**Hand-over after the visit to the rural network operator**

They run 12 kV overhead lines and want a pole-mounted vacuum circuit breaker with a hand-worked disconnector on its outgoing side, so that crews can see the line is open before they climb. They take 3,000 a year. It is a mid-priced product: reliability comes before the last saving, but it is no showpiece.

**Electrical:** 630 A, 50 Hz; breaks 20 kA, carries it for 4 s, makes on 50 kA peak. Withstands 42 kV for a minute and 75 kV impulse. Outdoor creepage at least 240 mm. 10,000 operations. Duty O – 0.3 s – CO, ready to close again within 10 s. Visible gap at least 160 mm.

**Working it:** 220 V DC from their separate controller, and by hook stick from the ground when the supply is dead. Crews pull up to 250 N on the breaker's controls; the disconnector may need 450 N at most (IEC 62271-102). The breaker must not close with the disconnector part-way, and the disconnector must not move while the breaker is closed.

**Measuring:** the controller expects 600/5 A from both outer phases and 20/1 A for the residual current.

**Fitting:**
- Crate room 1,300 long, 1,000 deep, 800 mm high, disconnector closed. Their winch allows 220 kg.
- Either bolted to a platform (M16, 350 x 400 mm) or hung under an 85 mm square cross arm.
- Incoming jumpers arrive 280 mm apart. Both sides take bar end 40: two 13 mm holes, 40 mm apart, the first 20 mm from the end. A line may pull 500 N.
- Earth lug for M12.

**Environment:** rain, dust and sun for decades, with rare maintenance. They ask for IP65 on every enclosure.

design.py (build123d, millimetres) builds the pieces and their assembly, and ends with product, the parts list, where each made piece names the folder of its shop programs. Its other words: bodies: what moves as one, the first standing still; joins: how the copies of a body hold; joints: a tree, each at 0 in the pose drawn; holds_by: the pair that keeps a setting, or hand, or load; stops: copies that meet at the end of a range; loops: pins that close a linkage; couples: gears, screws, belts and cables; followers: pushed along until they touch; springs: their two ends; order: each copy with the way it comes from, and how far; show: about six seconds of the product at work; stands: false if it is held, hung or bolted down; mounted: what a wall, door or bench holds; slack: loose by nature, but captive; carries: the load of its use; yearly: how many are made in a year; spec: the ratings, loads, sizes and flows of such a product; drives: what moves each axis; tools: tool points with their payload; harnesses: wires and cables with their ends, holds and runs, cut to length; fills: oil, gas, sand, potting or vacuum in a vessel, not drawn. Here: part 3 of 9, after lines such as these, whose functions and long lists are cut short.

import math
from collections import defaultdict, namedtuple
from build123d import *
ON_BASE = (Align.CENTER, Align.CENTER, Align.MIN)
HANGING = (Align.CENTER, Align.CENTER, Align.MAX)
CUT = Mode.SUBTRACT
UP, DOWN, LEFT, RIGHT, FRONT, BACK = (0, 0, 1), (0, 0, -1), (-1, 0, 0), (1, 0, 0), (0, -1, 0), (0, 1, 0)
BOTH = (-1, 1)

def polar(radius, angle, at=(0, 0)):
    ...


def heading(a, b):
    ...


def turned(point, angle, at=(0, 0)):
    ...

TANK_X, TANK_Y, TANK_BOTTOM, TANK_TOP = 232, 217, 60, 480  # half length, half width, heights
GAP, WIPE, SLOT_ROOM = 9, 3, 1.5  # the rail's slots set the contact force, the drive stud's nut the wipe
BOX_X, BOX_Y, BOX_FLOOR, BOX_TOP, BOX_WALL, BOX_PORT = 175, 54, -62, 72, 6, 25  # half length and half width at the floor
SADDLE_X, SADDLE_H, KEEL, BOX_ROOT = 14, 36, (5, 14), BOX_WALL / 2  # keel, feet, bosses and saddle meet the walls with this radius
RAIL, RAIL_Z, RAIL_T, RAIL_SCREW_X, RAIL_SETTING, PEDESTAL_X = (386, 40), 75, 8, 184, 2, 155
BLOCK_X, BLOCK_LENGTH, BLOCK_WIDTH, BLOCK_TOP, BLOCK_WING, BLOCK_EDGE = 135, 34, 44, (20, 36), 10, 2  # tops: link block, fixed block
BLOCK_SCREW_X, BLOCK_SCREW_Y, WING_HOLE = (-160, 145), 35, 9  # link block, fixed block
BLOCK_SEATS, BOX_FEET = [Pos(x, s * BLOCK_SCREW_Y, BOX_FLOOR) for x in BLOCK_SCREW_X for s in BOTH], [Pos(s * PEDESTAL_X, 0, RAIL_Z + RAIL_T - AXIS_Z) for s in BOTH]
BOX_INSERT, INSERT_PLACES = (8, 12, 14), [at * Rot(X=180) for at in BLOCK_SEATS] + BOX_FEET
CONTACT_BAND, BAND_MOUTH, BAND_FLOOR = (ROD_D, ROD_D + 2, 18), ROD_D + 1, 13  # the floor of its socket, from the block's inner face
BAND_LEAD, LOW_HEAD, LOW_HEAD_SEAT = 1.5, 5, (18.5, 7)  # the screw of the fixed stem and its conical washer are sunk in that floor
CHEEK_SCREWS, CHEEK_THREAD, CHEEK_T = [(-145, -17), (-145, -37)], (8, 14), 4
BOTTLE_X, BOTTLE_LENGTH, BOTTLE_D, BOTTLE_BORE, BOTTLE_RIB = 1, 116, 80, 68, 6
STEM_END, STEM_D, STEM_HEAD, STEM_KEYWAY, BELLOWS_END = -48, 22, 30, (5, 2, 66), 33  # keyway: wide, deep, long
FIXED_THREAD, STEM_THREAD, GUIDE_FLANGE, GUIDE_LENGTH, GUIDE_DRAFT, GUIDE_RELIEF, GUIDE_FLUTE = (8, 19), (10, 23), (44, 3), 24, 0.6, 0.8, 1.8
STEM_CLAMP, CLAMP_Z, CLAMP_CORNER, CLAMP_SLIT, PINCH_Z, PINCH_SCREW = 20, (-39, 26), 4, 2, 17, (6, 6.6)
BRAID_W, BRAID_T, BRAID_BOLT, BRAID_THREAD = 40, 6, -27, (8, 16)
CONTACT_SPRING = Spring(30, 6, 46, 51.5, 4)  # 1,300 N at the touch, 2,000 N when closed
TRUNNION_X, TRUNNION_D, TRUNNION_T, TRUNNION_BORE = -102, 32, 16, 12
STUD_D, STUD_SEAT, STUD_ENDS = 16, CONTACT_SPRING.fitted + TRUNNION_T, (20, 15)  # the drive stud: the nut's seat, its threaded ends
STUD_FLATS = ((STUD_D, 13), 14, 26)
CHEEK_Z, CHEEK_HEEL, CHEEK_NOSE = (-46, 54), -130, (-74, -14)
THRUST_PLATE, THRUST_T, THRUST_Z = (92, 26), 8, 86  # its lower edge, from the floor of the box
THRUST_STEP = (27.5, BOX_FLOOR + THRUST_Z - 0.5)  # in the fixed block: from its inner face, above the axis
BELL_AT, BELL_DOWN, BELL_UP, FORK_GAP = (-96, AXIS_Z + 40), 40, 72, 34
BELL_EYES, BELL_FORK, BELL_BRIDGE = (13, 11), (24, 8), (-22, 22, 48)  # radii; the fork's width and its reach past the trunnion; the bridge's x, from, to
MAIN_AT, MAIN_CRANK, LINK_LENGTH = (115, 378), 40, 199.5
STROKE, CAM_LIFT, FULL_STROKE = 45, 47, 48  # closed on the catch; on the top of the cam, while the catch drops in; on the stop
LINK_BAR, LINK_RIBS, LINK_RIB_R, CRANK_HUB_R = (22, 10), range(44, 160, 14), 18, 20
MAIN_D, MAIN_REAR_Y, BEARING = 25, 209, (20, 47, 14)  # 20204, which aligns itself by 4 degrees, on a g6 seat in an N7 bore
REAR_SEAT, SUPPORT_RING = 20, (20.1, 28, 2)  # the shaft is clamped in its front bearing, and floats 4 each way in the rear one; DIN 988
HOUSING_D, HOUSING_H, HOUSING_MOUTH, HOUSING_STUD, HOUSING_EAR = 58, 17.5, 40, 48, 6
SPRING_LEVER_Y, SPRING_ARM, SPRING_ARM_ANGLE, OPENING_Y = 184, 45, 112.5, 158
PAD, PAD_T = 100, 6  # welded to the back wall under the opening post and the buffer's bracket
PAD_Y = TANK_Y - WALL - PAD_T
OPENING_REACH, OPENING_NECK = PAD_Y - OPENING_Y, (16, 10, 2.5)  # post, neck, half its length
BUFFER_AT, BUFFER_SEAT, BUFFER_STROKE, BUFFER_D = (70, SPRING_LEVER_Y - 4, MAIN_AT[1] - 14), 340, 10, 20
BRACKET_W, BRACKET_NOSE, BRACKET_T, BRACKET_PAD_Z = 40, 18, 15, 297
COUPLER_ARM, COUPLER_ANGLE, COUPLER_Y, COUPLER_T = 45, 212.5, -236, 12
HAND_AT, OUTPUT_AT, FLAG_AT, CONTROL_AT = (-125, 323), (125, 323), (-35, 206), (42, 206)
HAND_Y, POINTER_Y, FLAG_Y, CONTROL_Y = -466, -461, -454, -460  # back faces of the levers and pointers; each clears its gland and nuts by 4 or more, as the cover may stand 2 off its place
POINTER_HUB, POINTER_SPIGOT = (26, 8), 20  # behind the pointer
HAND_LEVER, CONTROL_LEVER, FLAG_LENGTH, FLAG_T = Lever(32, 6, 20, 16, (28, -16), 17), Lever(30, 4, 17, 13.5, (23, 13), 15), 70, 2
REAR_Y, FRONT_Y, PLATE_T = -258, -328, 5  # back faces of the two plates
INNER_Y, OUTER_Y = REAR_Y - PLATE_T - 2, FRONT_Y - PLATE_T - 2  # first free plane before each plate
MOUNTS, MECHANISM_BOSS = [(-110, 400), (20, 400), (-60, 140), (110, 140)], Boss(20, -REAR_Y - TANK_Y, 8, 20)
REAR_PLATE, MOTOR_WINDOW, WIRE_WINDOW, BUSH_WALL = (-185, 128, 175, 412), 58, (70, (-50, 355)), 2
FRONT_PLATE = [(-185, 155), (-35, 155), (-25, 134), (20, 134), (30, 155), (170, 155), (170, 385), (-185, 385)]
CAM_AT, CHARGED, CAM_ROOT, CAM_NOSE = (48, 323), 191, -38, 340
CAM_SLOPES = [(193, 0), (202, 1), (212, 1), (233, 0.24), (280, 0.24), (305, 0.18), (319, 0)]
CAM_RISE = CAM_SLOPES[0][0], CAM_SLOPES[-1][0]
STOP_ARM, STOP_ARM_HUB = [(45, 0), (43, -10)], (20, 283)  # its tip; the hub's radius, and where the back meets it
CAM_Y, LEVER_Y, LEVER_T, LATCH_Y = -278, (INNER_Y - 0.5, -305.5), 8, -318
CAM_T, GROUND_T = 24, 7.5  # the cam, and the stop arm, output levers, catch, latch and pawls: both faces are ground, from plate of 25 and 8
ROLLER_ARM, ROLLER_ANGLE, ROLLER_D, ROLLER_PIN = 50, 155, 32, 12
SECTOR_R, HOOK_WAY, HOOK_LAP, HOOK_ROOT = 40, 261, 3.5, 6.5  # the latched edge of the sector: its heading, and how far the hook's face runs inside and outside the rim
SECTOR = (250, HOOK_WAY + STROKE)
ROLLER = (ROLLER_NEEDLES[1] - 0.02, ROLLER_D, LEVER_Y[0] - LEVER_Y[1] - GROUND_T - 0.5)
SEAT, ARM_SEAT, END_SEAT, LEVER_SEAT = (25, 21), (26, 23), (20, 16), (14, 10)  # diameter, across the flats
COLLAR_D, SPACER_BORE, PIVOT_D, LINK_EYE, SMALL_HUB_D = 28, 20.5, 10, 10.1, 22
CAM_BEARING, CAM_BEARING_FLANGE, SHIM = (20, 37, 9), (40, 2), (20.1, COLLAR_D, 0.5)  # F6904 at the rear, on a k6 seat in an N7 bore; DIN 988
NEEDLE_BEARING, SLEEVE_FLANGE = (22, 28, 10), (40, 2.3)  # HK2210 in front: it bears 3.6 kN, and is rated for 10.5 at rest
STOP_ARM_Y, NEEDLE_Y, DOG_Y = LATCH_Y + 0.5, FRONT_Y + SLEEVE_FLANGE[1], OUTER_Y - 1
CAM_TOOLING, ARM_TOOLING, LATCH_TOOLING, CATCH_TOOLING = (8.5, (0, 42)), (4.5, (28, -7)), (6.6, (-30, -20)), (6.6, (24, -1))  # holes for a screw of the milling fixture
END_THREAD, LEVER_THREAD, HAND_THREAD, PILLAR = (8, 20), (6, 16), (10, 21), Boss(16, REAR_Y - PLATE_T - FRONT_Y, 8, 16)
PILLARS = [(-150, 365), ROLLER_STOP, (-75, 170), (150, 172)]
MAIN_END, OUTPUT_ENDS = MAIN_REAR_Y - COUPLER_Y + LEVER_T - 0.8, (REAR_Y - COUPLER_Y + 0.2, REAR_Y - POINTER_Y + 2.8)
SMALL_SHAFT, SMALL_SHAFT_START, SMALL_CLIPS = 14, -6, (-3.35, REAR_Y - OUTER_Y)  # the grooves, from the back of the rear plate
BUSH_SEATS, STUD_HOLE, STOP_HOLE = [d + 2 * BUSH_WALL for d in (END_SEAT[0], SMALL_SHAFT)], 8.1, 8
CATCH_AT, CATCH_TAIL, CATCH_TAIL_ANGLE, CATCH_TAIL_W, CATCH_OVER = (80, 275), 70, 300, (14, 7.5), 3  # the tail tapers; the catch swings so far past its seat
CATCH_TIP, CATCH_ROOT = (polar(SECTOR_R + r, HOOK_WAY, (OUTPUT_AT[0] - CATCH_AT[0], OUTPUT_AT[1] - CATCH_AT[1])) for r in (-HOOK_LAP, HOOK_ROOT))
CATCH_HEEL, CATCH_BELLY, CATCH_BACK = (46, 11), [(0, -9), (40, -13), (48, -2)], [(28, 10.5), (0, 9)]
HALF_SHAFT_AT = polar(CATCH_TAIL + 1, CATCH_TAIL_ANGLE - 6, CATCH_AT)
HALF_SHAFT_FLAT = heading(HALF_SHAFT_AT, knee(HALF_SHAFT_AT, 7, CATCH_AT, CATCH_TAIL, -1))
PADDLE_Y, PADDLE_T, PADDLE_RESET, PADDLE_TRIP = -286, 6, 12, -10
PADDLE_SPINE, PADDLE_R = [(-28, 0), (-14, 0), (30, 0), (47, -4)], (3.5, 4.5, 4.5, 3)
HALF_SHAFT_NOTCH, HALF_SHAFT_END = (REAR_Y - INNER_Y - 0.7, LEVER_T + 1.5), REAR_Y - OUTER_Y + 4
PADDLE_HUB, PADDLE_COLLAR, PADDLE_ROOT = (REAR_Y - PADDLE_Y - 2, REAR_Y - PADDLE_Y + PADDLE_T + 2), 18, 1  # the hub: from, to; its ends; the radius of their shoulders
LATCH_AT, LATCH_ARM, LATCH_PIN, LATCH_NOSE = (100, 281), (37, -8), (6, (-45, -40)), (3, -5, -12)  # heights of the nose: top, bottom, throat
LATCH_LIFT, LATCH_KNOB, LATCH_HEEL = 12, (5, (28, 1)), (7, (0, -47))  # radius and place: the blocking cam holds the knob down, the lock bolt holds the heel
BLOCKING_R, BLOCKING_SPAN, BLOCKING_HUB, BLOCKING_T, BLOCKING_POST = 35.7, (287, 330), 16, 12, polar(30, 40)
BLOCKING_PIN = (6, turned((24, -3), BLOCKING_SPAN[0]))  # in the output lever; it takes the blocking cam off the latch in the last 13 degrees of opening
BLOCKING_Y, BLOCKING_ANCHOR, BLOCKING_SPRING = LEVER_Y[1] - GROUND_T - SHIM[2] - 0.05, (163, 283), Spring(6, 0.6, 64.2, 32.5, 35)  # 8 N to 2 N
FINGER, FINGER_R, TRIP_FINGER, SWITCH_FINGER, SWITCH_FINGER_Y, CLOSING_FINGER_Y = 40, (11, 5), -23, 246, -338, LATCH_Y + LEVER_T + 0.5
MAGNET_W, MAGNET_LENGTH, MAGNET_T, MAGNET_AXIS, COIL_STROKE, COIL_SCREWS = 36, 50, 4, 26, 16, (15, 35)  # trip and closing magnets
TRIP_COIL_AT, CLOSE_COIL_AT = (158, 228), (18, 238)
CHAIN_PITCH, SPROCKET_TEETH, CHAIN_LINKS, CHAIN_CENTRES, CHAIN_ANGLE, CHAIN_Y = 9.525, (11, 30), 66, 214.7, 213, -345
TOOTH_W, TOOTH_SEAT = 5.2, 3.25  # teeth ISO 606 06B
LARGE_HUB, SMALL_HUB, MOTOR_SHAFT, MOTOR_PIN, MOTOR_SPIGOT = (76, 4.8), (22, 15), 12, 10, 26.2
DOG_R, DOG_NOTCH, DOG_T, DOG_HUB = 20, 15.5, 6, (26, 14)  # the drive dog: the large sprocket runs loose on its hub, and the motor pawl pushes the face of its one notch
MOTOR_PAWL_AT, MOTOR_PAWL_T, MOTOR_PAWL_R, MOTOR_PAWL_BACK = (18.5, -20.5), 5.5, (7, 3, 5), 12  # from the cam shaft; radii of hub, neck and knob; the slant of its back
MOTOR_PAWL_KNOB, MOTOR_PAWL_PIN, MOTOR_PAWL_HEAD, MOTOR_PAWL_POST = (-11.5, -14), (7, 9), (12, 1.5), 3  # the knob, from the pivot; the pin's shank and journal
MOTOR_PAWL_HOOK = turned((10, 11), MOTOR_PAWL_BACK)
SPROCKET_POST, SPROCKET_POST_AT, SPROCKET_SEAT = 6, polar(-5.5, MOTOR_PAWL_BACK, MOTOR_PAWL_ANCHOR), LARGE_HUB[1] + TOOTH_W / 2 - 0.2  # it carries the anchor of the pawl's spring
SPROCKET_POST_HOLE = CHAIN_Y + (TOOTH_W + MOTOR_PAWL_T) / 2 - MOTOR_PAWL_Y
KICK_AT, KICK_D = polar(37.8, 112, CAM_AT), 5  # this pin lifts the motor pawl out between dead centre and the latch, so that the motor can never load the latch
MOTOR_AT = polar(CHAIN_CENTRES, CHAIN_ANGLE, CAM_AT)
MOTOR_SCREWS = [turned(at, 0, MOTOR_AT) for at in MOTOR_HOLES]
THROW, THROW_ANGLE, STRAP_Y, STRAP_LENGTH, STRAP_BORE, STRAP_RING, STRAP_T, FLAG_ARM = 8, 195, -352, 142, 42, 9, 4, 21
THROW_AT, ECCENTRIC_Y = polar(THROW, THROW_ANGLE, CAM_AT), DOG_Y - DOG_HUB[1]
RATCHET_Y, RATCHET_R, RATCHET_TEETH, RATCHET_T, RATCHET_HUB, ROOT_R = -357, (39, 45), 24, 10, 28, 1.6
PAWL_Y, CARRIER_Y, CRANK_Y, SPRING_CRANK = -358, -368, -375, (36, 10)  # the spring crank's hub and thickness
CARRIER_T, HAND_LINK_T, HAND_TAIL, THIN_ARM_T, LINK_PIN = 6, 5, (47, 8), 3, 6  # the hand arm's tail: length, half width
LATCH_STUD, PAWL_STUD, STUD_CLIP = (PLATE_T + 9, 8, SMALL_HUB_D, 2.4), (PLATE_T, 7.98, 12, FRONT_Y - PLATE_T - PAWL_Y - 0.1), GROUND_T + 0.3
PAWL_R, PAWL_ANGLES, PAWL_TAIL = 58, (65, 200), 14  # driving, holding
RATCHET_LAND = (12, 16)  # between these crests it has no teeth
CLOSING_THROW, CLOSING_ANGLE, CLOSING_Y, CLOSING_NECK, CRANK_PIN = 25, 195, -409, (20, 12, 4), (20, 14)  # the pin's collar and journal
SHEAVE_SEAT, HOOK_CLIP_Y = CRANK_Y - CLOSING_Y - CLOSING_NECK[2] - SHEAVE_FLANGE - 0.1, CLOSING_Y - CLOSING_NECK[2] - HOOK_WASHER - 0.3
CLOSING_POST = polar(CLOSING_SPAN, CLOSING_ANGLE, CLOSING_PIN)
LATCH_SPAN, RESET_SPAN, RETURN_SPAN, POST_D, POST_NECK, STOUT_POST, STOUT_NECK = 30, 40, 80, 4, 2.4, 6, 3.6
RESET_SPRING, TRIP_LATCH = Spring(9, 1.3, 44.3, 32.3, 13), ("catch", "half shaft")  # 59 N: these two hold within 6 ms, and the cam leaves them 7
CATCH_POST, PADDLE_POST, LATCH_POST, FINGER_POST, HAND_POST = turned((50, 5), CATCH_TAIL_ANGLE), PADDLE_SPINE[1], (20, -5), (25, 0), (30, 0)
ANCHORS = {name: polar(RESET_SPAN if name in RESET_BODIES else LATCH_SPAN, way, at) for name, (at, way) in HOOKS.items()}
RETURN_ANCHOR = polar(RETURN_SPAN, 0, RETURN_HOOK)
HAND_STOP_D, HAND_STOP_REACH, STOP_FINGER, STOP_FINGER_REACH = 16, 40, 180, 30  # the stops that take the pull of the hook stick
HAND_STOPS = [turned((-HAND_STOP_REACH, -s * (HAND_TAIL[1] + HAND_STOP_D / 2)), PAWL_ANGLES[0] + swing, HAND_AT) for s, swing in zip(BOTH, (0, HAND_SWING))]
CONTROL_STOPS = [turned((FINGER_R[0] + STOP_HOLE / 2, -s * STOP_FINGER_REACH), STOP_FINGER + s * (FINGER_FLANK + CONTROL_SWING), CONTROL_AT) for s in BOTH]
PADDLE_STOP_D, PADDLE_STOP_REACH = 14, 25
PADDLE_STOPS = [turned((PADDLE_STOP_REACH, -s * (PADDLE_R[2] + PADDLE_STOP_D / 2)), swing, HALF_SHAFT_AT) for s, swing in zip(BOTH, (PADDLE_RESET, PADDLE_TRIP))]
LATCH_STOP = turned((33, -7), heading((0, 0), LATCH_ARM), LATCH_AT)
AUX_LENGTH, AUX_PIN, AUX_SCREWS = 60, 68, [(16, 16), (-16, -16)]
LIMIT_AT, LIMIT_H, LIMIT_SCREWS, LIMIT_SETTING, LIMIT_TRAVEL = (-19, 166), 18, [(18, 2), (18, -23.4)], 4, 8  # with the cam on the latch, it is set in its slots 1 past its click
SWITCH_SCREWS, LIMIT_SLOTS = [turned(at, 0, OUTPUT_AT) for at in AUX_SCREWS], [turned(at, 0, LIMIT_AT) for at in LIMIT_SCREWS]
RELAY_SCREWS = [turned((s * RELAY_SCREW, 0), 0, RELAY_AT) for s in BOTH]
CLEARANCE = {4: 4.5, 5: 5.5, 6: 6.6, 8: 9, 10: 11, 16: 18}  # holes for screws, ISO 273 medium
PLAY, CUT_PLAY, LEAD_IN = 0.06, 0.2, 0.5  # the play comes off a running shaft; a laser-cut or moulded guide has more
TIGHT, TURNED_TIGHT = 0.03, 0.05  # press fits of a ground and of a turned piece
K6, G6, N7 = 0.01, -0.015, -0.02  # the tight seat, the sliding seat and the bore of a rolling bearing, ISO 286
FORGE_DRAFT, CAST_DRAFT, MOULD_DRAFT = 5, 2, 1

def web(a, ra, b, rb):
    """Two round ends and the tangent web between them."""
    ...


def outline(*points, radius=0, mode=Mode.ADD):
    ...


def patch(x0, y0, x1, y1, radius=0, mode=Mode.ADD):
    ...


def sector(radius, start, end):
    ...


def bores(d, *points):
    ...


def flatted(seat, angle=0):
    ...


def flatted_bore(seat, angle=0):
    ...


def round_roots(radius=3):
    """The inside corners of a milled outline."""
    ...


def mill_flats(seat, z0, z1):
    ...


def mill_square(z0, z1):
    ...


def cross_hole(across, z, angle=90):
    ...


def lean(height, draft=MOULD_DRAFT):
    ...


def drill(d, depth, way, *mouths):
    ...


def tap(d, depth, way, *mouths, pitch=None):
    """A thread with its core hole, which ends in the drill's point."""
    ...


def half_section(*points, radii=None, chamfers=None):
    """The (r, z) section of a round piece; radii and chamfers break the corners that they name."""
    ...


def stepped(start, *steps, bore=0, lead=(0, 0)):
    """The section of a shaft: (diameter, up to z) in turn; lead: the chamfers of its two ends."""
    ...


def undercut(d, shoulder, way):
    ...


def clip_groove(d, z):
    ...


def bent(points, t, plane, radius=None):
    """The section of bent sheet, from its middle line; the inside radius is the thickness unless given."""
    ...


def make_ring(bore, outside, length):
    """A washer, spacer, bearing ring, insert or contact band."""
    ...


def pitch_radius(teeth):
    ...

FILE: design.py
# Pole; the origin of the box and the blocks lies on the axis
def box_moulding():
    under, stand = BOX_FLOOR - BOX_WALL, BOX_FLOOR - BOX_FEET[0].position.Z
    with BuildPart() as hollow:
        with BuildSketch(Plane.XY.offset(BOX_FLOOR)):
            RectangleRounded(2 * (BOX_X - BOX_WALL), 2 * (BOX_Y - BOX_WALL), 3)
        extrude(amount=BOX_TOP - BOX_FLOOR)
        draft(hollow.faces().group_by(Axis.Z)[1], Plane.XY.offset(BOX_FLOOR), -MOULD_DRAFT)
        fillet(hollow.edges().group_by(Axis.Z)[0], 1.5)
    with BuildPart() as saddle:  # under the envelope, with room for its glaze
        with BuildSketch(Plane.XZ), Locations((SADDLE_X, BOX_FLOOR)):
            Trapezoid(BOX_WALL, SADDLE_H, 90 - MOULD_DRAFT, align=(Align.CENTER, Align.MIN))
        extrude(amount=BOX_Y - BOX_WALL / 2, both=True)
        drill(BOTTLE_D + 0.8, BOTTLE_LENGTH, RIGHT, (0, 0, 0))
    with BuildPart() as box:
        with BuildSketch(Plane.XY.offset(under)):
            RectangleRounded(2 * BOX_X, 2 * BOX_Y, BOX_WALL + 3)
        extrude(amount=BOX_TOP - under)
        draft(box.faces().group_by(Axis.Z)[1], Plane.XY.offset(BOX_FLOOR), -MOULD_DRAFT)
        fillet(box.edges().group_by(Axis.Z)[0], 4)
        with BuildSketch(Plane.XY.offset(under)):
            SlotOverall(2 * PEDESTAL_X, KEEL[0])
        extrude(amount=KEEL[1], dir=DOWN, taper=MOULD_DRAFT)
        with Locations(*BLOCK_SEATS):
            Cone(10, 10.5, 20, align=HANGING)
        with Locations(*BOX_FEET):
            Cone(12, 14, stand, align=ON_BASE)
        fillet(box.edges(Select.NEW).filter_by(lambda edge: edge.center().Z < under - 1), BOX_ROOT)
        underside = box.faces().filter_by(Plane.XY).filter_by_position(Axis.Z, under - 1, under + 1)[0]
        fillet([edge for wire in underside.inner_wires() for edge in wire.edges()], BOX_ROOT)
        with Locations(*BOX_FEET), Locations((0, 0, stand)):
            Cone(6.5, 8, stand - BOX_INSERT[2] - 8, align=HANGING, mode=CUT)
        add(hollow.part, mode=CUT)
        add(saddle.part)
        fillet(box.edges(Select.NEW), BOX_ROOT)
        with Locations(*INSERT_PLACES):
            Cylinder(BOX_INSERT[1] / 2, BOX_INSERT[2], align=ON_BASE, mode=CUT)
    return box.part


def make_insulating_box():
    with BuildPart() as box:
        add(box_moulding())
        Cylinder(BOX_PORT / 2, 3 * BOX_X, rotation=(0, 90, 0), mode=CUT)
    return box.part


def make_pole_rail():
    with BuildPart() as rail:
        with BuildSketch():
            RectangleRounded(*RAIL, 3)
            bores(CLEARANCE[8], *[(s * PEDESTAL_X, 0) for s in BOTH])
            with Locations(*[(s * RAIL[0] / 2, 0) for s in BOTH]):
                SlotCenterToCenter(RAIL[0] - 2 * (RAIL_SCREW_X - RAIL_SETTING), CLEARANCE[8], mode=CUT)
        extrude(amount=RAIL_T)
    return rail.part


def block_section(top):
    """With the wings that are screwed to the box; all its edges are rounded, to ease the field."""
    with BuildSketch() as section:
        patch(-BLOCK_WIDTH / 2, BOX_FLOOR, BLOCK_WIDTH / 2, top, radius=6)
        patch(-BLOCK_WIDTH - 1, BOX_FLOOR, BLOCK_WIDTH + 1, BOX_FLOOR + BLOCK_WING, radius=3)
        round_roots(6)
    return section.face()


def terminal_block(top, screw_x):
    """x = 0 is its inner face; the bushing's rod plugs into a contact band from the other."""
    body = extrude(Plane.YZ * block_section(top), BLOCK_LENGTH, dir=RIGHT)
    fillet([edge for face in body.faces().filter_by(Axis.X) for edge in face.edges()], BLOCK_EDGE)
    drill(BAND_MOUTH, BLOCK_LENGTH, RIGHT, (BAND_FLOOR, 0, 0))
    with Locations(Plane((BLOCK_LENGTH, 0, 0), z_dir=LEFT)):
        Cone(BAND_MOUTH / 2 + BAND_LEAD, BAND_MOUTH / 2, BAND_LEAD, align=ON_BASE, mode=CUT)
    drill(CONTACT_BAND[1], CONTACT_BAND[2] + 0.2, RIGHT, (BAND_FLOOR, 0, 0))
    drill(WING_HOLE, BLOCK_WING, UP, *[(abs(screw_x) - BLOCK_X, s * BLOCK_SCREW_Y, BOX_FLOOR) for s in BOTH])


def make_fixed_block():
    """Its step leans on a thrust plate, so that the contact force can't tip it."""
    with BuildPart() as block:
        terminal_block(BLOCK_TOP[1], BLOCK_SCREW_X[1])
        drill(CLEARANCE[FIXED_THREAD[0]], BAND_FLOOR, RIGHT, (0, 0, 0))
        drill(*LOW_HEAD_SEAT, LEFT, (BAND_FLOOR, 0, 0))
        with BuildSketch(Plane.XZ):
            patch(*THRUST_STEP, BLOCK_LENGTH, BLOCK_TOP[1])
        extrude(amount=BLOCK_WIDTH, both=True, mode=CUT)
    return block.part


def make_link_block():
    with BuildPart() as block:
        terminal_block(BLOCK_TOP[0], BLOCK_SCREW_X[0])
        tap(*BRAID_THREAD, RIGHT, (0, 0, BRAID_BOLT))
        for s in BOTH:
            tap(*CHEEK_THREAD, (0, -s, 0), *[(-x - BLOCK_X, s * BLOCK_WIDTH / 2, z) for x, z in CHEEK_SCREWS])
    return block.part


def make_stem_clamp():
    with BuildPart() as clamp:
        with BuildSketch(Plane.YZ):
            patch(-BRAID_W / 2, CLAMP_Z[0], BRAID_W / 2, CLAMP_Z[1], radius=CLAMP_CORNER)
            bores(STEM_D)
            bores(BRAID_THREAD[0], (0, BRAID_BOLT))
            patch(-CLAMP_SLIT / 2, 0, CLAMP_SLIT / 2, CLAMP_Z[1], mode=CUT)
        extrude(amount=STEM_CLAMP)
        for d, way in zip(PINCH_SCREW, (BACK, FRONT)):
            drill(d, BRAID_W / 2, way, (STEM_CLAMP / 2, 0, PINCH_Z))
    return clamp.part


def make_flexible_link():
    left, right, low, top = BRAID_T / 2 - BLOCK_X, STEM_END - BRAID_T / 2, BOX_FLOOR + 5, BRAID_BOLT + 10
    with BuildPart() as link:
        extrude(bent([(left, top), (left, low), (right, low), (right, top)], BRAID_T, Plane.XZ, 12), BRAID_W / 2, both=True)
        drill(CLEARANCE[8], BLOCK_X, RIGHT, (-BLOCK_X, 0, BRAID_BOLT))
    return link.part


def make_drive_stud():
    """From the end of the stem outward; the trunnion takes it along by the nut on its end when the breaker opens."""
    thread = STEM_THREAD[0]
    with BuildPart() as stud:
        revolve(stepped(-STUD_ENDS[0], (thread, 0), (STUD_D, CONTACT_SPRING.fitted - WIPE - 2), (TRUNNION_BORE - PLAY, STUD_SEAT), (thread, STUD_SEAT + STUD_ENDS[1]), lead=(1, 1)), Axis.Z)
        undercut(thread, 0, -1)
        undercut(thread, STUD_SEAT, 1)
        mill_flats(*STUD_FLATS)
    return stud.part


def make_trunnion():
    body, end = FORK_GAP / 2 - 0.2, BLOCK_WIDTH / 2 + CHEEK_T
    with BuildPart() as trunnion:
        revolve(stepped(-end, (PIVOT_D - PLAY, -body), (TRUNNION_D, body), (PIVOT_D - PLAY, end), lead=(LEAD_IN, LEAD_IN)), Axis.Z)
        Box(TRUNNION_D, TRUNNION_T, 2 * end, mode=Mode.INTERSECT)
        drill(TRUNNION_BORE, TRUNNION_T, BACK, (0, -TRUNNION_T / 2, 0))
    return trunnion.part


def make_pivot_cheek():
    """Its back leans on the end wall of the box, its notch on the thrust plate."""
    low, high = [(BOX_WALL - BOX_X - lean(z - BOX_FLOOR), z) for z in CHEEK_Z]
    with BuildPart() as cheek:
        with BuildSketch():
            outline(low, (CHEEK_HEEL, low[1]), CHEEK_NOSE, (CHEEK_NOSE[0], high[1]), high, radius=6)
            bores(PIVOT_D, (BELL_AT[0], BELL_DOWN))
            bores(CLEARANCE[8], *CHEEK_SCREWS)
            with Locations((TRUNNION_X + (GAP + WIPE) / 2, 0)):
                SlotCenterToCenter(GAP + WIPE + 2 * SLOT_ROOM - CUT_PLAY, PIVOT_D + CUT_PLAY, mode=CUT)
            with Locations(Pos(BOX_WALL - BOX_X, BOX_FLOOR) * Rot(Z=MOULD_DRAFT)):
                patch(-THRUST_T, THRUST_Z, THRUST_T, 2 * THRUST_Z, mode=CUT)
        extrude(amount=CHEEK_T / 2, both=True)
    return cheek.part


def make_thrust_plate():
    """It takes the 3 kN of the two cheeks, or the 1.5 kN of the fixed block, across the end wall to the sides of the box."""
    with BuildPart() as plate:
        with BuildSketch():
            RectangleRounded(*THRUST_PLATE, 6, align=(Align.CENTER, Align.MIN))
        extrude(amount=THRUST_T)
    return plate.part


def make_bell_crank():
    side, (hub, eye), (fork, reach), (bridge, low, high) = (FORK_GAP + CHEEK_T) / 2, BELL_EYES, BELL_FORK, BELL_BRIDGE
    with BuildPart() as crank:
        extrude(bent([(fork, -side), (bridge, -side), (bridge, side), (fork, side)], CHEEK_T, Plane.XZ), 2 * BELL_UP, both=True)
        with BuildSketch():
            web((0, 0), hub, (0, BELL_UP), eye)
            patch(-fork / 2, -BELL_DOWN - reach, fork / 2, 0, radius=3)
            patch(bridge - CHEEK_T, low, 0, high)
            bores(PIVOT_D, (0, 0), (0, BELL_UP))
            with Locations((0, -BELL_DOWN - reach)):
                SlotCenterToCenter(2 * (reach + 1), PIVOT_D + CUT_PLAY, rotation=90, mode=CUT)
        extrude(amount=FORK_GAP, both=True, mode=Mode.INTERSECT)
    return crank.part


def link_moulding():
    """Along z from the pin of the bell crank; the ribs lengthen the creepage, the eyes are cored under size."""
    half = FORK_GAP / 2 - 0.3
    with BuildPart() as eye:
        revolve(half_section((4, 0), (4.6, -half), (12.4, -half), (13, 0), (12.4, half), (4.6, half)), Axis.Z)
    with BuildPart() as link:
        with BuildSketch(Plane.XY.offset(5)):
            SlotOverall(*LINK_BAR)
        extrude(amount=LINK_LENGTH - 10)
        for z in LINK_RIBS:
            revolve(half_section((0, z - 3), (LINK_RIB_R, z - 1.5), (LINK_RIB_R, z + 1.5), (0, z + 3), radii={(LINK_RIB_R, z + s * 1.5): 1.2 for s in BOTH}), Axis.Z)
        with Locations((0, 0, 0), (0, 0, LINK_LENGTH)):
            add(eye.part, rotation=(90, 0, 0))
    return link.part


def make_insulating_link():
    with BuildPart() as link:
        add(link_moulding())
        drill(PIVOT_D, FORK_GAP, BACK, *[(0, -FORK_GAP / 2, z) for z in (0, LINK_LENGTH)])
    return link.part


# Main shaft; the z of every shaft runs toward the controls
def make_main_shaft():
    seat, front_seat = BEARING[0] + G6, MAIN_REAR_Y + TANK_Y + 1
    with BuildPart() as shaft:
        revolve(stepped(0, (seat, REAR_SEAT), (MAIN_D, front_seat), (seat, front_seat + BEARING[2]), (END_SEAT[0] - PLAY, MAIN_END), lead=(LEAD_IN, LEAD_IN)), Axis.Z)
        mill_flats(END_SEAT, MAIN_REAR_Y - COUPLER_Y - 1, MAIN_END)
        tap(*END_THREAD, DOWN, (0, 0, MAIN_END))
    return shaft.part


def make_main_crank():
    with BuildPart() as crank:
        with BuildSketch():
            web((0, 0), CRANK_HUB_R, (MAIN_CRANK, 0), 12)
            bores(MAIN_D)
            bores(PIVOT_D, (MAIN_CRANK, 0))
        extrude(amount=CHEEK_T / 2, both=True)
    return crank.part


def make_spring_lever():
    pin = polar(SPRING_ARM, SPRING_ARM_ANGLE)
    with BuildPart() as lever:
        with BuildSketch():
            web((0, 0), CRANK_HUB_R, pin, 11)
            web((0, 0), 10, (BUFFER_AT[0] - MAIN_AT[0], 0), 10)
            bores(MAIN_D)
            bores(PIVOT_D, pin)
        extrude(amount=LEVER_T)
    return lever.part


def housing_casting():
    r, core, floor, mouth = HOUSING_D / 2, BEARING[1] / 2 - 0.4, BEARING[2] + 0.5, HOUSING_MOUTH / 2
    crown, corner = (r - lean(HOUSING_H, CAST_DRAFT), HOUSING_H), (core - lean(floor, CAST_DRAFT), floor)
    with BuildPart() as casting:
        with BuildSketch():
            for s in BOTH:
                web((0, 0), r + 2, (s * HOUSING_STUD, 0), 11)
        extrude(amount=HOUSING_EAR, taper=CAST_DRAFT)
        revolve(half_section((0, 0), (r, 0), crown, (0, HOUSING_H), radii={crown: 2}), Axis.Z)
        fillet(casting.faces().filter_by(Axis.Z).sort_by(Axis.Z)[1].inner_wires()[0].edges(), 1.5)
        revolve(half_section((0, 0), (core, 0), corner, (mouth, floor), (mouth - lean(HOUSING_H - floor, CAST_DRAFT), HOUSING_H), (0, HOUSING_H), radii={corner: 1}), Axis.Z, mode=CUT)
        with Locations(*[(s * HOUSING_STUD, 0) for s in BOTH]):
            Cone(4.5 + lean(HOUSING_EAR, CAST_DRAFT), 4.5, HOUSING_EAR, align=ON_BASE, mode=CUT)
    return casting.part


def make_bearing_housing():
    with BuildPart() as housing:
        add(housing_casting())
        drill(BEARING[1] + N7, BEARING[2] + 1, UP, (0, 0, 0))
    return housing.part


def make_bearing_pad():
    """Under the rear housing: the shaft's end floats in its hole."""
    with BuildPart() as pad:
        with BuildSketch():
            for s in BOTH:
                web((0, 0), HOUSING_D / 2 + 2, (s * HOUSING_STUD, 0), 11)
            bores(HOUSING_MOUTH)
            bores(CLEARANCE[8], *[(s * HOUSING_STUD, 0) for s in BOTH])
        extrude(amount=PAD_T)
    return pad.part


def necked(size, hook):
    """A post with a neck about hook, in which a spring's hook lies."""
    d, neck, half = size
    revolve(stepped(0, (d, hook - half), (neck, hook + half), (d, hook + 2.5 * half), lead=(0, 1)), Axis.Z)


def make_wall_pad():
    with BuildPart() as pad:
        with BuildSketch():
            RectangleRounded(PAD, PAD, 15)
        extrude(amount=PAD_T)
    return pad.part


def make_opening_post():
    with BuildPart() as post:
        necked(OPENING_NECK, OPENING_REACH)
    return post.part


def make_buffer_bracket():
    with BuildPart() as bracket:
        with BuildSketch():
            patch(-BRACKET_W / 2, -BRACKET_NOSE, BRACKET_W / 2, PAD_Y - BUFFER_AT[1])
            bores(BUFFER_D)
        extrude(amount=-BRACKET_T)
    return bracket.part


def make_coupler_crank():
    with BuildPart() as crank:
        with BuildSketch():
            web((0, 0), 17, (COUPLER_ARM, 0), 10)
            flatted_bore(END_SEAT)
            bores(PIVOT_D, (COUPLER_ARM, 0))
        extrude(amount=LEVER_T)
    return crank.part


def plain_link(length, t):
    with BuildPart() as link:
        with BuildSketch():
            web((0, 0), 10, (length, 0), 10)
            bores(LINK_EYE, (0, 0), (length, 0))
        extrude(amount=t)
    return link.part


def make_coupler():
    return plain_link(math.dist(MAIN_AT, OUTPUT_AT), COUPLER_T)


# Spring mechanism; the plates carry the product's x and z
def shared_holes():
    bores(CAM_BEARING[1] + N7, CAM_AT)
    bores(BUSH_SEATS[0], OUTPUT_AT)
    bores(BUSH_SEATS[1], HAND_AT, FLAG_AT, CONTROL_AT, HALF_SHAFT_AT)
    bores(CLEARANCE[8], *PILLARS)


def coil_screws(at, way):
    """Behind the face of a magnet that strikes that way."""
    return [polar(-z, way, at) for z in COIL_SCREWS]


def make_rear_plate():
    with BuildPart() as plate:
        with BuildSketch():
            patch(*REAR_PLATE, radius=45)
            shared_holes()
            bores(CLEARANCE[8], *MOUNTS, CLOSING_POST)
            bores(STUD_HOLE, CATCH_AT)
            bores(STOP_HOLE, *CONTROL_STOPS, *PADDLE_STOPS)
            bores(MOTOR_WINDOW, MOTOR_AT)
            bores(*WIRE_WINDOW)
            bores(CLEARANCE[4], *coil_screws(TRIP_COIL_AT, 270))
            bores(STOUT_POST, *[ANCHORS[body] for body in TRIP_LATCH])
        extrude(amount=PLATE_T)
    return plate.part


def make_front_plate():
    with BuildPart() as plate:
        with BuildSketch():
            outline(*FRONT_PLATE, radius=14)
            shared_holes()
            bores(CLOSING_NECK[0] + CUT_PLAY, CLOSING_POST)
            bores(STUD_HOLE, LATCH_AT)
            bores(STOP_HOLE, polar(PAWL_R, PAWL_ANGLES[1], CAM_AT), *HAND_STOPS)
            bores(MOTOR_SPIGOT, MOTOR_AT)
            bores(CLEARANCE[5], *MOTOR_SCREWS)
            bores(CLEARANCE[4], *coil_screws(CLOSE_COIL_AT, 0))
            bores(4, *SWITCH_SCREWS, *RELAY_SCREWS)
            with Locations(*LIMIT_SLOTS):
                SlotCenterToCenter(LIMIT_SETTING, PLATE_T, mode=CUT)
            bores(STOUT_POST, ANCHORS["control lever"])
            bores(KICK_D, KICK_AT)
            bores(POST_D, ANCHORS["closing latch"], ANCHORS["holding pawl"], RETURN_ANCHOR, BLOCKING_ANCHOR, LATCH_STOP)
        extrude(amount=PLATE_T)
    return plate.part


def make_pillar():
    with BuildPart() as pillar:
        revolve(stepped(0, (PILLAR.d, PILLAR.length), lead=(LEAD_IN, LEAD_IN)), Axis.Z)
        tap(PILLAR.thread, PILLAR.depth, UP, (0, 0, 0))
        tap(PILLAR.thread, PILLAR.depth, DOWN, (0, 0, PILLAR.length))
    return pillar.part


def make_closing_post():
    (d, neck, half), (hook, clip) = CLOSING_NECK, (REAR_Y - PLATE_T - y for y in (CLOSING_Y, HOOK_CLIP_Y))
    with BuildPart() as post:
        revolve(stepped(0, (d, hook - half), (neck, clip + 4), lead=(0, LEAD_IN)), Axis.Z)
        clip_groove(neck, clip)
        tap(PILLAR.thread, PILLAR.depth, UP, (0, 0, 0))
    return post.part

def make_cam_shaft():
    """From the back of the rear plate; its flats lie along the spring crank, and the needles run on its front journal."""
    cam, arm, dog, end = (REAR_Y - y for y in (CAM_Y, STOP_ARM_Y, DOG_Y, CRANK_Y - SPRING_CRANK[1]))
    with BuildPart() as shaft:
        revolve(stepped(-2, (CAM_BEARING[0] + K6, cam), (SEAT[0] - PLAY, cam + CAM_T), (COLLAR_D, arm), (ARM_SEAT[0] - PLAY, arm + GROUND_T), (NEEDLE_BEARING[0], dog), (END_SEAT[0] - PLAY, end),
                        lead=(LEAD_IN, LEAD_IN)), Axis.Z)
        mill_flats(SEAT, cam, cam + CAM_T)
        mill_flats(ARM_SEAT, arm, arm + GROUND_T)
        mill_flats(END_SEAT, dog, end)
        cross_hole(END_SEAT[0], end - SPRING_CRANK[1] / 2)
    return shaft.part


def make_bearing_sleeve():
    with BuildPart() as sleeve:
        revolve(stepped(0, SLEEVE_FLANGE, (CAM_BEARING[1] + TIGHT, NEEDLE_BEARING[2]), bore=NEEDLE_BEARING[1] + N7, lead=(0, LEAD_IN)), Axis.Z)
    return sleeve.part


def make_shaft_spacer():
    return make_ring(SPACER_BORE, COLLAR_D, INNER_Y - CAM_Y)


def cam_rise(angle):
    spans = [(min(angle, b) - a, p, (q - p) / (b - a)) for (a, p), (b, q) in zip(CAM_SLOPES, CAM_SLOPES[1:]) if angle > a]
    return sum(slope * span + change * span**2 / 2 for span, slope, change in spans)


def cam_lift(angle):
    """How far the output shaft has turned when the cam has turned by angle."""
    return CAM_LIFT * cam_rise(angle) / cam_rise(CAM_RISE[1])


def roller_track(angle):
    """The roller's middle, seen from the cam."""
    x, z = polar(ROLLER_ARM, ROLLER_ANGLE - cam_lift(angle), OUTPUT_AT)
    return turned((x - CAM_AT[0], z - CAM_AT[1]), -angle)


def cam_point(angle):
    return polar(ROLLER_D / 2, heading(roller_track(angle - 0.01), roller_track(angle + 0.01)) - 90, roller_track(angle))


def make_cam():
    start, top = CAM_RISE
    with BuildPart() as cam:
        with BuildSketch() as flat:
            with BuildLine():
                ThreePointArc(cam_point(CAM_ROOT), cam_point(90), cam_point(start))
                Spline(*[cam_point(a) for a in range(start, top + 1, 2)])
                ThreePointArc(cam_point(top), cam_point((top + CAM_NOSE) / 2), cam_point(CAM_NOSE))
                Line(cam_point(CAM_NOSE), cam_point(CAM_ROOT))
            make_face()
            for angle, radius in ((CAM_ROOT, 7), (CAM_NOSE, 1)):
                fillet(flat.vertices().sort_by_distance((*cam_point(angle), 0))[0], radius)
            flatted_bore(SEAT, CLOSING_ANGLE)
            bores(*CAM_TOOLING)
        extrude(amount=CAM_T, dir=UP)
    return cam.part


def make_stop_arm():
    """Its leading face lies on +x."""
    with BuildPart() as arm:
        with BuildSketch():
            Circle(STOP_ARM_HUB[0])
            outline((0, 0), *STOP_ARM, polar(*STOP_ARM_HUB))
            round_roots()
            flatted_bore(ARM_SEAT, CLOSING_ANGLE - (270 - CHARGED))
            bores(*ARM_TOOLING)
        extrude(amount=GROUND_T)
    return arm.part


def make_output_shaft():
    """From the back of the rear plate; its flats lie along the coupler crank."""
    (back, end), (first, second, shoulder) = OUTPUT_ENDS, (REAR_Y - y for y in (*LEVER_Y, POINTER_Y + POINTER_HUB[1]))
    journal, seat = END_SEAT[0] - PLAY, SEAT[0] - PLAY
    with BuildPart() as shaft:
        revolve(stepped(back, (journal, first), (seat, first + GROUND_T), (COLLAR_D, second), (seat, second + GROUND_T), (journal, REAR_Y - OUTER_Y), (SMALL_SHAFT - PLAY, end),
                        lead=(LEAD_IN, LEAD_IN)), Axis.Z)
        mill_flats(END_SEAT, back, REAR_Y - COUPLER_Y + LEVER_T)
        for z in (first, second):
            mill_flats(SEAT, z, z + GROUND_T)
        mill_flats(LEVER_SEAT, shoulder, end)
        tap(*END_THREAD, UP, (0, 0, back))
        tap(*LEVER_THREAD, DOWN, (0, 0, end))
        cross_hole(SMALL_SHAFT, REAR_Y - FRONT_Y + PLATE_T + AUX_PIN)
    return shaft.part


def make_output_lever():
    """The catch hooks the edge of its sector when the breaker is closed."""
    roller = polar(ROLLER_ARM, ROLLER_ANGLE)
    with BuildPart() as lever:
        with BuildSketch():
            sector(SECTOR_R, *SECTOR)
            web((0, 0), 21, roller, 13)
            round_roots()
            flatted_bore(SEAT, COUPLER_ANGLE)
            bores(ROLLER_PIN - TIGHT, roller)
            bores(*BLOCKING_PIN)
        extrude(amount=GROUND_T)
    return lever.part


def make_blocking_cam():
    """Loose on the output shaft: once the breaker has left its open place, its spring swings it over the knob of the closing latch."""
    with BuildPart() as cam:
        with BuildSketch():
            sector(BLOCKING_R, *BLOCKING_SPAN)
            web((0, 0), BLOCKING_HUB, BLOCKING_POST, 7)
            round_roots()
            bores(END_SEAT[0])
            bores(POST_D, BLOCKING_POST)
        extrude(amount=BLOCKING_T)
    return cam.part


def make_roller():
    return make_ring(*ROLLER)


def make_trip_catch():
    """The load on its sloping hook throws it open as soon as the half shaft frees its tail, up to a friction of 0.3."""
    with BuildPart() as catch:
        with BuildSketch():
            with Locations(Rot(Z=CATCH_TAIL_ANGLE)):
                outline((0, 0), (CATCH_TAIL + 5, 0), (CATCH_TAIL + 5, CATCH_TAIL_W[1]), (0, CATCH_TAIL_W[0]))
            Circle(CATCH_TAIL, mode=Mode.INTERSECT)
            Circle(SMALL_HUB_D / 2)
            outline(*CATCH_BELLY, CATCH_HEEL, CATCH_TIP, CATCH_ROOT, *CATCH_BACK)
            round_roots()
            bores(PIVOT_D)
            bores(POST_D, CATCH_POST)
            bores(*CATCH_TOOLING)
        extrude(amount=GROUND_T)
    return catch.part


def make_closing_latch():
    """The stop arm leans on its nose; the closing finger or the closing striker pushes its pin aside."""
    nose, pin, (top, bottom, throat) = CAM_AT[0] - LATCH_AT[0], LATCH_PIN[1], LATCH_NOSE
    with BuildPart() as latch:
        with BuildSketch():
            web((0, 0), 11, pin, 7)
            outline((0, top), (nose, top), (nose, bottom), (pin[0], throat), pin)
            web((0, 0), 5, LATCH_ARM, 5)
            web(LATCH_ARM, 5, LATCH_KNOB[1], LATCH_KNOB[0])
            web((0, 0), 9, LATCH_HEEL[1], LATCH_HEEL[0] - 2)
            with Locations(LATCH_HEEL[1]):
                Circle(LATCH_HEEL[0])
            round_roots()
            bores(PIVOT_D)
            bores(POST_D, LATCH_POST)
            bores(*LATCH_PIN)
            bores(*LATCH_TOOLING)
        extrude(amount=GROUND_T)
    return latch.part


def pivot_stud(root, shank, collar, seat):
    """A shank through the plate, a collar as high as seat, and the journal with the groove of its clip."""
    with BuildPart() as stud:
        revolve(stepped(-root, (shank, 0), (collar, seat), (PIVOT_D - PLAY, seat + STUD_CLIP + 3), lead=(0.8, LEAD_IN)), Axis.Z)
        clip_groove(PIVOT_D, seat + STUD_CLIP)
    return stud.part


def make_latch_stud():
    return pivot_stud(*LATCH_STUD)


def make_pawl_stud():
    return pivot_stud(*PAWL_STUD)


def small_shaft(*steps):
    """From the back of the rear plate, with a clip outside each plate."""
    revolve(stepped(SMALL_SHAFT_START, *steps, lead=(LEAD_IN, LEAD_IN)), Axis.Z)
    for z in SMALL_CLIPS:
        clip_groove(SMALL_SHAFT, z)


def half_shaft_journals(d=SMALL_SHAFT - PLAY):
    with BuildPart() as shaft:
        small_shaft((d, PADDLE_HUB[0]), (PADDLE_COLLAR, PADDLE_HUB[1]), (d, HALF_SHAFT_END))
        fillet([shaft.edges().filter_by(GeomType.CIRCLE).sort_by_distance((0, 0, z))[0] for z in PADDLE_HUB], PADDLE_ROOT)
    return shaft.part


def trip_paddle():
    with BuildPart() as paddle:
        with BuildSketch(Plane.XY.offset(REAR_Y - PADDLE_Y).rotated((0, 0, -HALF_SHAFT_FLAT))):
            for ends in zip(PADDLE_SPINE, PADDLE_R, PADDLE_SPINE[1:], PADDLE_R[1:]):
                web(*ends)
            Circle(SMALL_HUB_D / 2)
            round_roots()
        extrude(amount=PADDLE_T)
        revolve(stepped(PADDLE_HUB[0], (PADDLE_COLLAR, PADDLE_HUB[1])), Axis.Z)
        fillet(paddle.edges(Select.NEW), PADDLE_ROOT)
    return paddle.part


def make_half_shaft():
    """The trip finger or the trip striker turns it by its paddle, until the catch's tail slips through the notch."""
    with BuildPart() as shaft:
        add([half_shaft_journals(), trip_paddle()])
        with BuildSketch(Plane.YZ):
            patch(0, HALF_SHAFT_NOTCH[0], SMALL_SHAFT, sum(HALF_SHAFT_NOTCH), radius=LEAD_IN)
        extrude(amount=SMALL_SHAFT, both=True, mode=CUT)
        drill(POST_D, PADDLE_T, UP, (*turned(PADDLE_POST, -HALF_SHAFT_FLAT), REAR_Y - PADDLE_Y))
    return shaft.part


def make_flag_shaft():
    end = REAR_Y - FLAG_Y + FLAG_T - 0.2
    with BuildPart() as shaft:
        small_shaft((SMALL_SHAFT - PLAY, end))
        mill_flats(LEVER_SEAT, REAR_Y - FLAG_Y, end)
        tap(*LEVER_THREAD, DOWN, (0, 0, end))
    return shaft.part


def make_control_shaft(milled=True):
    end = REAR_Y - CONTROL_Y + CONTROL_LEVER.t - 0.2
    with BuildPart() as shaft:
        small_shaft((SMALL_SHAFT - PLAY, end))
        tap(*LEVER_THREAD, DOWN, (0, 0, end))
        if milled:
            mill_square(REAR_Y - CONTROL_Y, end)
    return shaft.part


def make_hand_shaft(milled=True):
    end, (thread, long) = REAR_Y - HAND_Y + HAND_LEVER.t - 0.2, HAND_THREAD
    with BuildPart() as shaft:
        small_shaft((SMALL_SHAFT - PLAY, end), (thread, end + long))
        undercut(thread, end, 1)
        if milled:
            mill_square(REAR_Y - HAND_Y, end)
    return shaft.part


def make_finger():
    with BuildPart() as finger:
        with BuildSketch():
            web((0, 0), FINGER_R[0], (FINGER, 0), FINGER_R[1])
            bores(SMALL_SHAFT)
            bores(POST_D, FINGER_POST)
        extrude(amount=LEVER_T)
    return finger.part


def make_hand_arm():
    with BuildPart() as arm:
        with BuildSketch():
            web((0, 0), 14, (PAWL_R, 0), 10)
            patch(-HAND_TAIL[0], -HAND_TAIL[1], 0, HAND_TAIL[1], radius=3)
            bores(SMALL_SHAFT)
            bores(PIVOT_D, (PAWL_R, 0))
            bores(POST_D, HAND_POST)
        extrude(amount=CARRIER_T)
    return arm.part


def stop_post(d, high):
    with BuildPart() as stop:
        revolve(stepped(-PLATE_T, (STOP_HOLE - PLAY, 0), (d, high), lead=(LEAD_IN, LEAD_IN)), Axis.Z)
    return stop.part


def make_hand_stop():
    return stop_post(HAND_STOP_D, FRONT_Y - PLATE_T - CARRIER_Y + CARRIER_T)


def make_paddle_stop():
    return stop_post(PADDLE_STOP_D, REAR_Y - PLATE_T - PADDLE_Y + PADDLE_T)


def make_hand_link():
    return plain_link(math.dist(HAND_AT, CAM_AT), HAND_LINK_T)


def make_pawl_carrier():
    post = (PAWL_R + PAWL_TAIL, LATCH_SPAN)
    with BuildPart() as carrier:
        with BuildSketch():
            web((0, 0), 22, (PAWL_R, 0), 11)
            web((PAWL_R, 0), 11, post, 6)
            bores(RATCHET_HUB)
            bores(PIVOT_D, (PAWL_R, 0))
            bores(POST_D, post)
        extrude(amount=CARRIER_T)
    return carrier.part


def make_ratchet():
    """Once the spring is charged, the driving pawl idles on the land, so that the hand lever can't force the closing latch."""
    (first, last), pitch = RATCHET_LAND, 360 / RATCHET_TEETH
    with BuildPart() as ratchet:
        with BuildSketch() as teeth:
            with BuildLine():
                land = CenterArc((0, 0), RATCHET_R[1], first * pitch, (last - first) * pitch)
                Polyline(land @ 1, *[polar(r, (k + 1) * pitch) for k in range(last, first + RATCHET_TEETH) for r in RATCHET_R])
            make_face()
            for r, radius in zip(RATCHET_R, (ROOT_R, 0.5)):
                fillet([corner for corner in teeth.vertices() if abs(math.hypot(corner.X, corner.Y) - r) < 0.001], radius)
        extrude(amount=RATCHET_T)
        revolve(stepped(0, (RATCHET_HUB - PLAY, RATCHET_Y - CRANK_Y), lead=(0, LEAD_IN)), Axis.Z)
        chamfer(ratchet.faces().filter_by(Axis.Z).sort_by(Axis.Z)[1].inner_wires()[0].edges(), 0.8)
        extrude(flatted(END_SEAT, CLOSING_ANGLE - PAWL_ANGLES[0]), RATCHET_Y - CRANK_Y, mode=CUT)
    return ratchet.part


def make_pawl():
    """Its nose lies on the back of the second tooth ahead, just short of the next face."""
    pitch, wheel = 360 / RATCHET_TEETH, (-PAWL_R, 0)
    crest, root = polar(RATCHET_R[1], pitch, wheel), polar(RATCHET_R[0], 2 * pitch, wheel)
    nose, heel = (polar(away, heading(root, crest), root) for away in (1, 5))
    with BuildPart() as pawl:
        with BuildSketch() as flat:
            web((0, 0), 9, (PAWL_TAIL, 0), 5)
            outline(nose, heel, polar(RATCHET_R[1] + 1.5, pitch, wheel), (-6, 2), (7, 4), (-2, 17), polar(48, 2 * pitch - 1.5, wheel))
            round_roots()
            fillet(flat.vertices().sort_by_distance((*nose, 0))[0], ROOT_R)
            bores(PIVOT_D)
            bores(POST_D, (PAWL_TAIL, 0))
        extrude(amount=GROUND_T)
    return pawl.part


def tooth_gap():
    """About the middle of a roller, open toward +x."""
    with BuildSketch(mode=Mode.PRIVATE) as gap:
        web((0, 0), TOOTH_SEAT, (8, 0), 2 * TOOTH_SEAT)
    return gap.sketch


def sprocket_blank(teeth, *hub):
    """Its rim thins toward the tips of the teeth; hub: the section from the rim's front round to its back."""
    tip, half = pitch_radius(teeth) + 3, TOOTH_W / 2
    with BuildPart() as blank:
        revolve(half_section((tip - 3, -half), (tip, 0.8 - half), (tip, half - 0.8), (tip - 3, half), *hub), Axis.Z)
    return blank.part


def large_blank():
    (hub, length), bore = LARGE_HUB, DOG_HUB[0] / 2
    return sprocket_blank(SPROCKET_TEETH[1], (hub / 2, TOOTH_W / 2), (hub / 2, length), (bore, length), (bore, -TOOTH_W / 2))


def small_blank():
    hub, length = SMALL_HUB
    return sprocket_blank(SPROCKET_TEETH[0], (hub / 2, TOOTH_W / 2), (hub / 2, length), (MOTOR_SHAFT / 2, length), (MOTOR_SHAFT / 2, -TOOTH_W / 2))


def cut_teeth(teeth):
    gap = tooth_gap()
    with BuildSketch(mode=Mode.PRIVATE) as gaps:
        with PolarLocations(pitch_radius(teeth), teeth):
            add(gap)
    extrude(gaps.sketch, TOOTH_W / 2, both=True, mode=CUT)


def sprocket_holes():
    """For the pin of the motor pawl and the post of its spring: diameter, mouth on the hub."""
    return [(d, (*turned(at, -CLOSING_ANGLE), LARGE_HUB[1])) for d, at in ((MOTOR_PAWL_PIN[0], MOTOR_PAWL_AT), (SPROCKET_POST, SPROCKET_POST_AT))]


def make_large_sprocket():
    with BuildPart() as sprocket:
        add(large_blank())
        cut_teeth(SPROCKET_TEETH[1])
        for d, mouth in sprocket_holes():
            drill(d, DOG_HUB[1], DOWN, mouth)
    return sprocket.part


def make_drive_dog():
    """The face of its notch lies on +x; the spring and the hand lever turn it away from the pawl."""
    with BuildPart() as dog:
        with BuildSketch() as disc:
            Circle(DOG_R)
            patch(DOG_NOTCH, -DOG_R, 2 * DOG_R, 0, mode=CUT)
            fillet(disc.vertices().sort_by_distance((DOG_NOTCH, 0, 0))[0], ROOT_R)
        extrude(amount=DOG_T)
        revolve(stepped(0, (DOG_HUB[0] - PLAY, DOG_HUB[1]), lead=(0, LEAD_IN)), Axis.Z)
        extrude(flatted(END_SEAT, CLOSING_ANGLE), DOG_HUB[1], mode=CUT)
    return dog.part


def make_motor_pawl():
    """About its pivot; its nose is an arc about that, so the load neither draws it in nor throws it out. The kick pin presses its knob inward."""
    (hub, neck, knob), belly, reach = MOTOR_PAWL_R, DOG_NOTCH - MOTOR_PAWL_AT[0], -MOTOR_PAWL_AT[1]
    with BuildPart() as pawl:
        with BuildSketch() as flat:
            outline((belly, 0), polar(hub, MOTOR_PAWL_BACK), turned((hub, reach), MOTOR_PAWL_BACK), (belly, reach + 1))
            Circle(reach, mode=Mode.INTERSECT)
            Circle(hub)
            web((0, 0), neck, MOTOR_PAWL_KNOB, neck)
            with Locations(MOTOR_PAWL_KNOB):
                Circle(knob)
            round_roots()
            fillet(flat.vertices().sort_by_distance((belly, reach, 0))[0], ROOT_R)
            bores(MOTOR_PAWL_PIN[1])
            bores(POST_D, MOTOR_PAWL_KNOB)
        extrude(amount=MOTOR_PAWL_T)
        drill(MOTOR_PAWL_POST, 2 * hub, (*polar(-1, MOTOR_PAWL_BACK), 0), (*MOTOR_PAWL_HOOK, MOTOR_PAWL_T / 2))
    return pawl.part


def make_sprocket_post():
    """From the back of the sprocket."""
    with BuildPart() as post:
        revolve(stepped(-DOG_T, (SPROCKET_POST + TIGHT, SPROCKET_SEAT), lead=(0, LEAD_IN)), Axis.Z)
        drill(MOTOR_PAWL_POST, 2 * SPROCKET_POST, LEFT, (SPROCKET_POST, 0, SPROCKET_POST_HOLE))
    return post.part


def make_motor_pawl_pin():
    """From the back of the sprocket, into which it is pressed up to its shoulder."""
    (shank, journal), (head, high), reach = MOTOR_PAWL_PIN, MOTOR_PAWL_HEAD, MOTOR_PAWL_T + 0.4
    with BuildPart() as pin:
        revolve(stepped(-reach - high, (head, -reach), (journal - PLAY, 0), (shank + TIGHT, SPROCKET_SEAT), lead=(0, LEAD_IN)), Axis.Z)
    return pin.part


def make_small_sprocket():
    with BuildPart() as sprocket:
        add(small_blank())
        cut_teeth(SPROCKET_TEETH[0])
        cross_hole(SMALL_HUB[0], MOTOR_PIN)
    return sprocket.part


def eccentric_blank():
    with BuildPart() as blank:
        revolve(stepped(0, (STRAP_BORE + 6, ECCENTRIC_Y - STRAP_Y - 0.2), (STRAP_BORE - PLAY, ECCENTRIC_Y - RATCHET_Y), lead=(LEAD_IN, LEAD_IN)), Axis.Z)
    return Pos(X=THROW) * blank.part


def make_eccentric():
    with BuildPart() as eccentric:
        add(eccentric_blank())
        extrude(flatted(END_SEAT, CLOSING_ANGLE - THROW_ANGLE), ECCENTRIC_Y - RATCHET_Y, mode=CUT)
    return eccentric.part


def make_strap():
    with BuildPart() as strap:
        with BuildSketch():
            Circle(STRAP_BORE / 2 + STRAP_RING)
            web((0, 0), 12, (STRAP_LENGTH, 0), 8)
            round_roots(10)
            bores(STRAP_BORE)
            bores(LINK_PIN, (STRAP_LENGTH, 0))
        extrude(amount=STRAP_T)
    return strap.part


def make_flag_arm():
    with BuildPart() as arm:
        with BuildSketch():
            web((0, 0), 12, (FLAG_ARM, 0), 7)
            bores(SMALL_SHAFT)
            bores(LINK_PIN, (FLAG_ARM, 0))
        extrude(amount=THIN_ARM_T)
    return arm.part
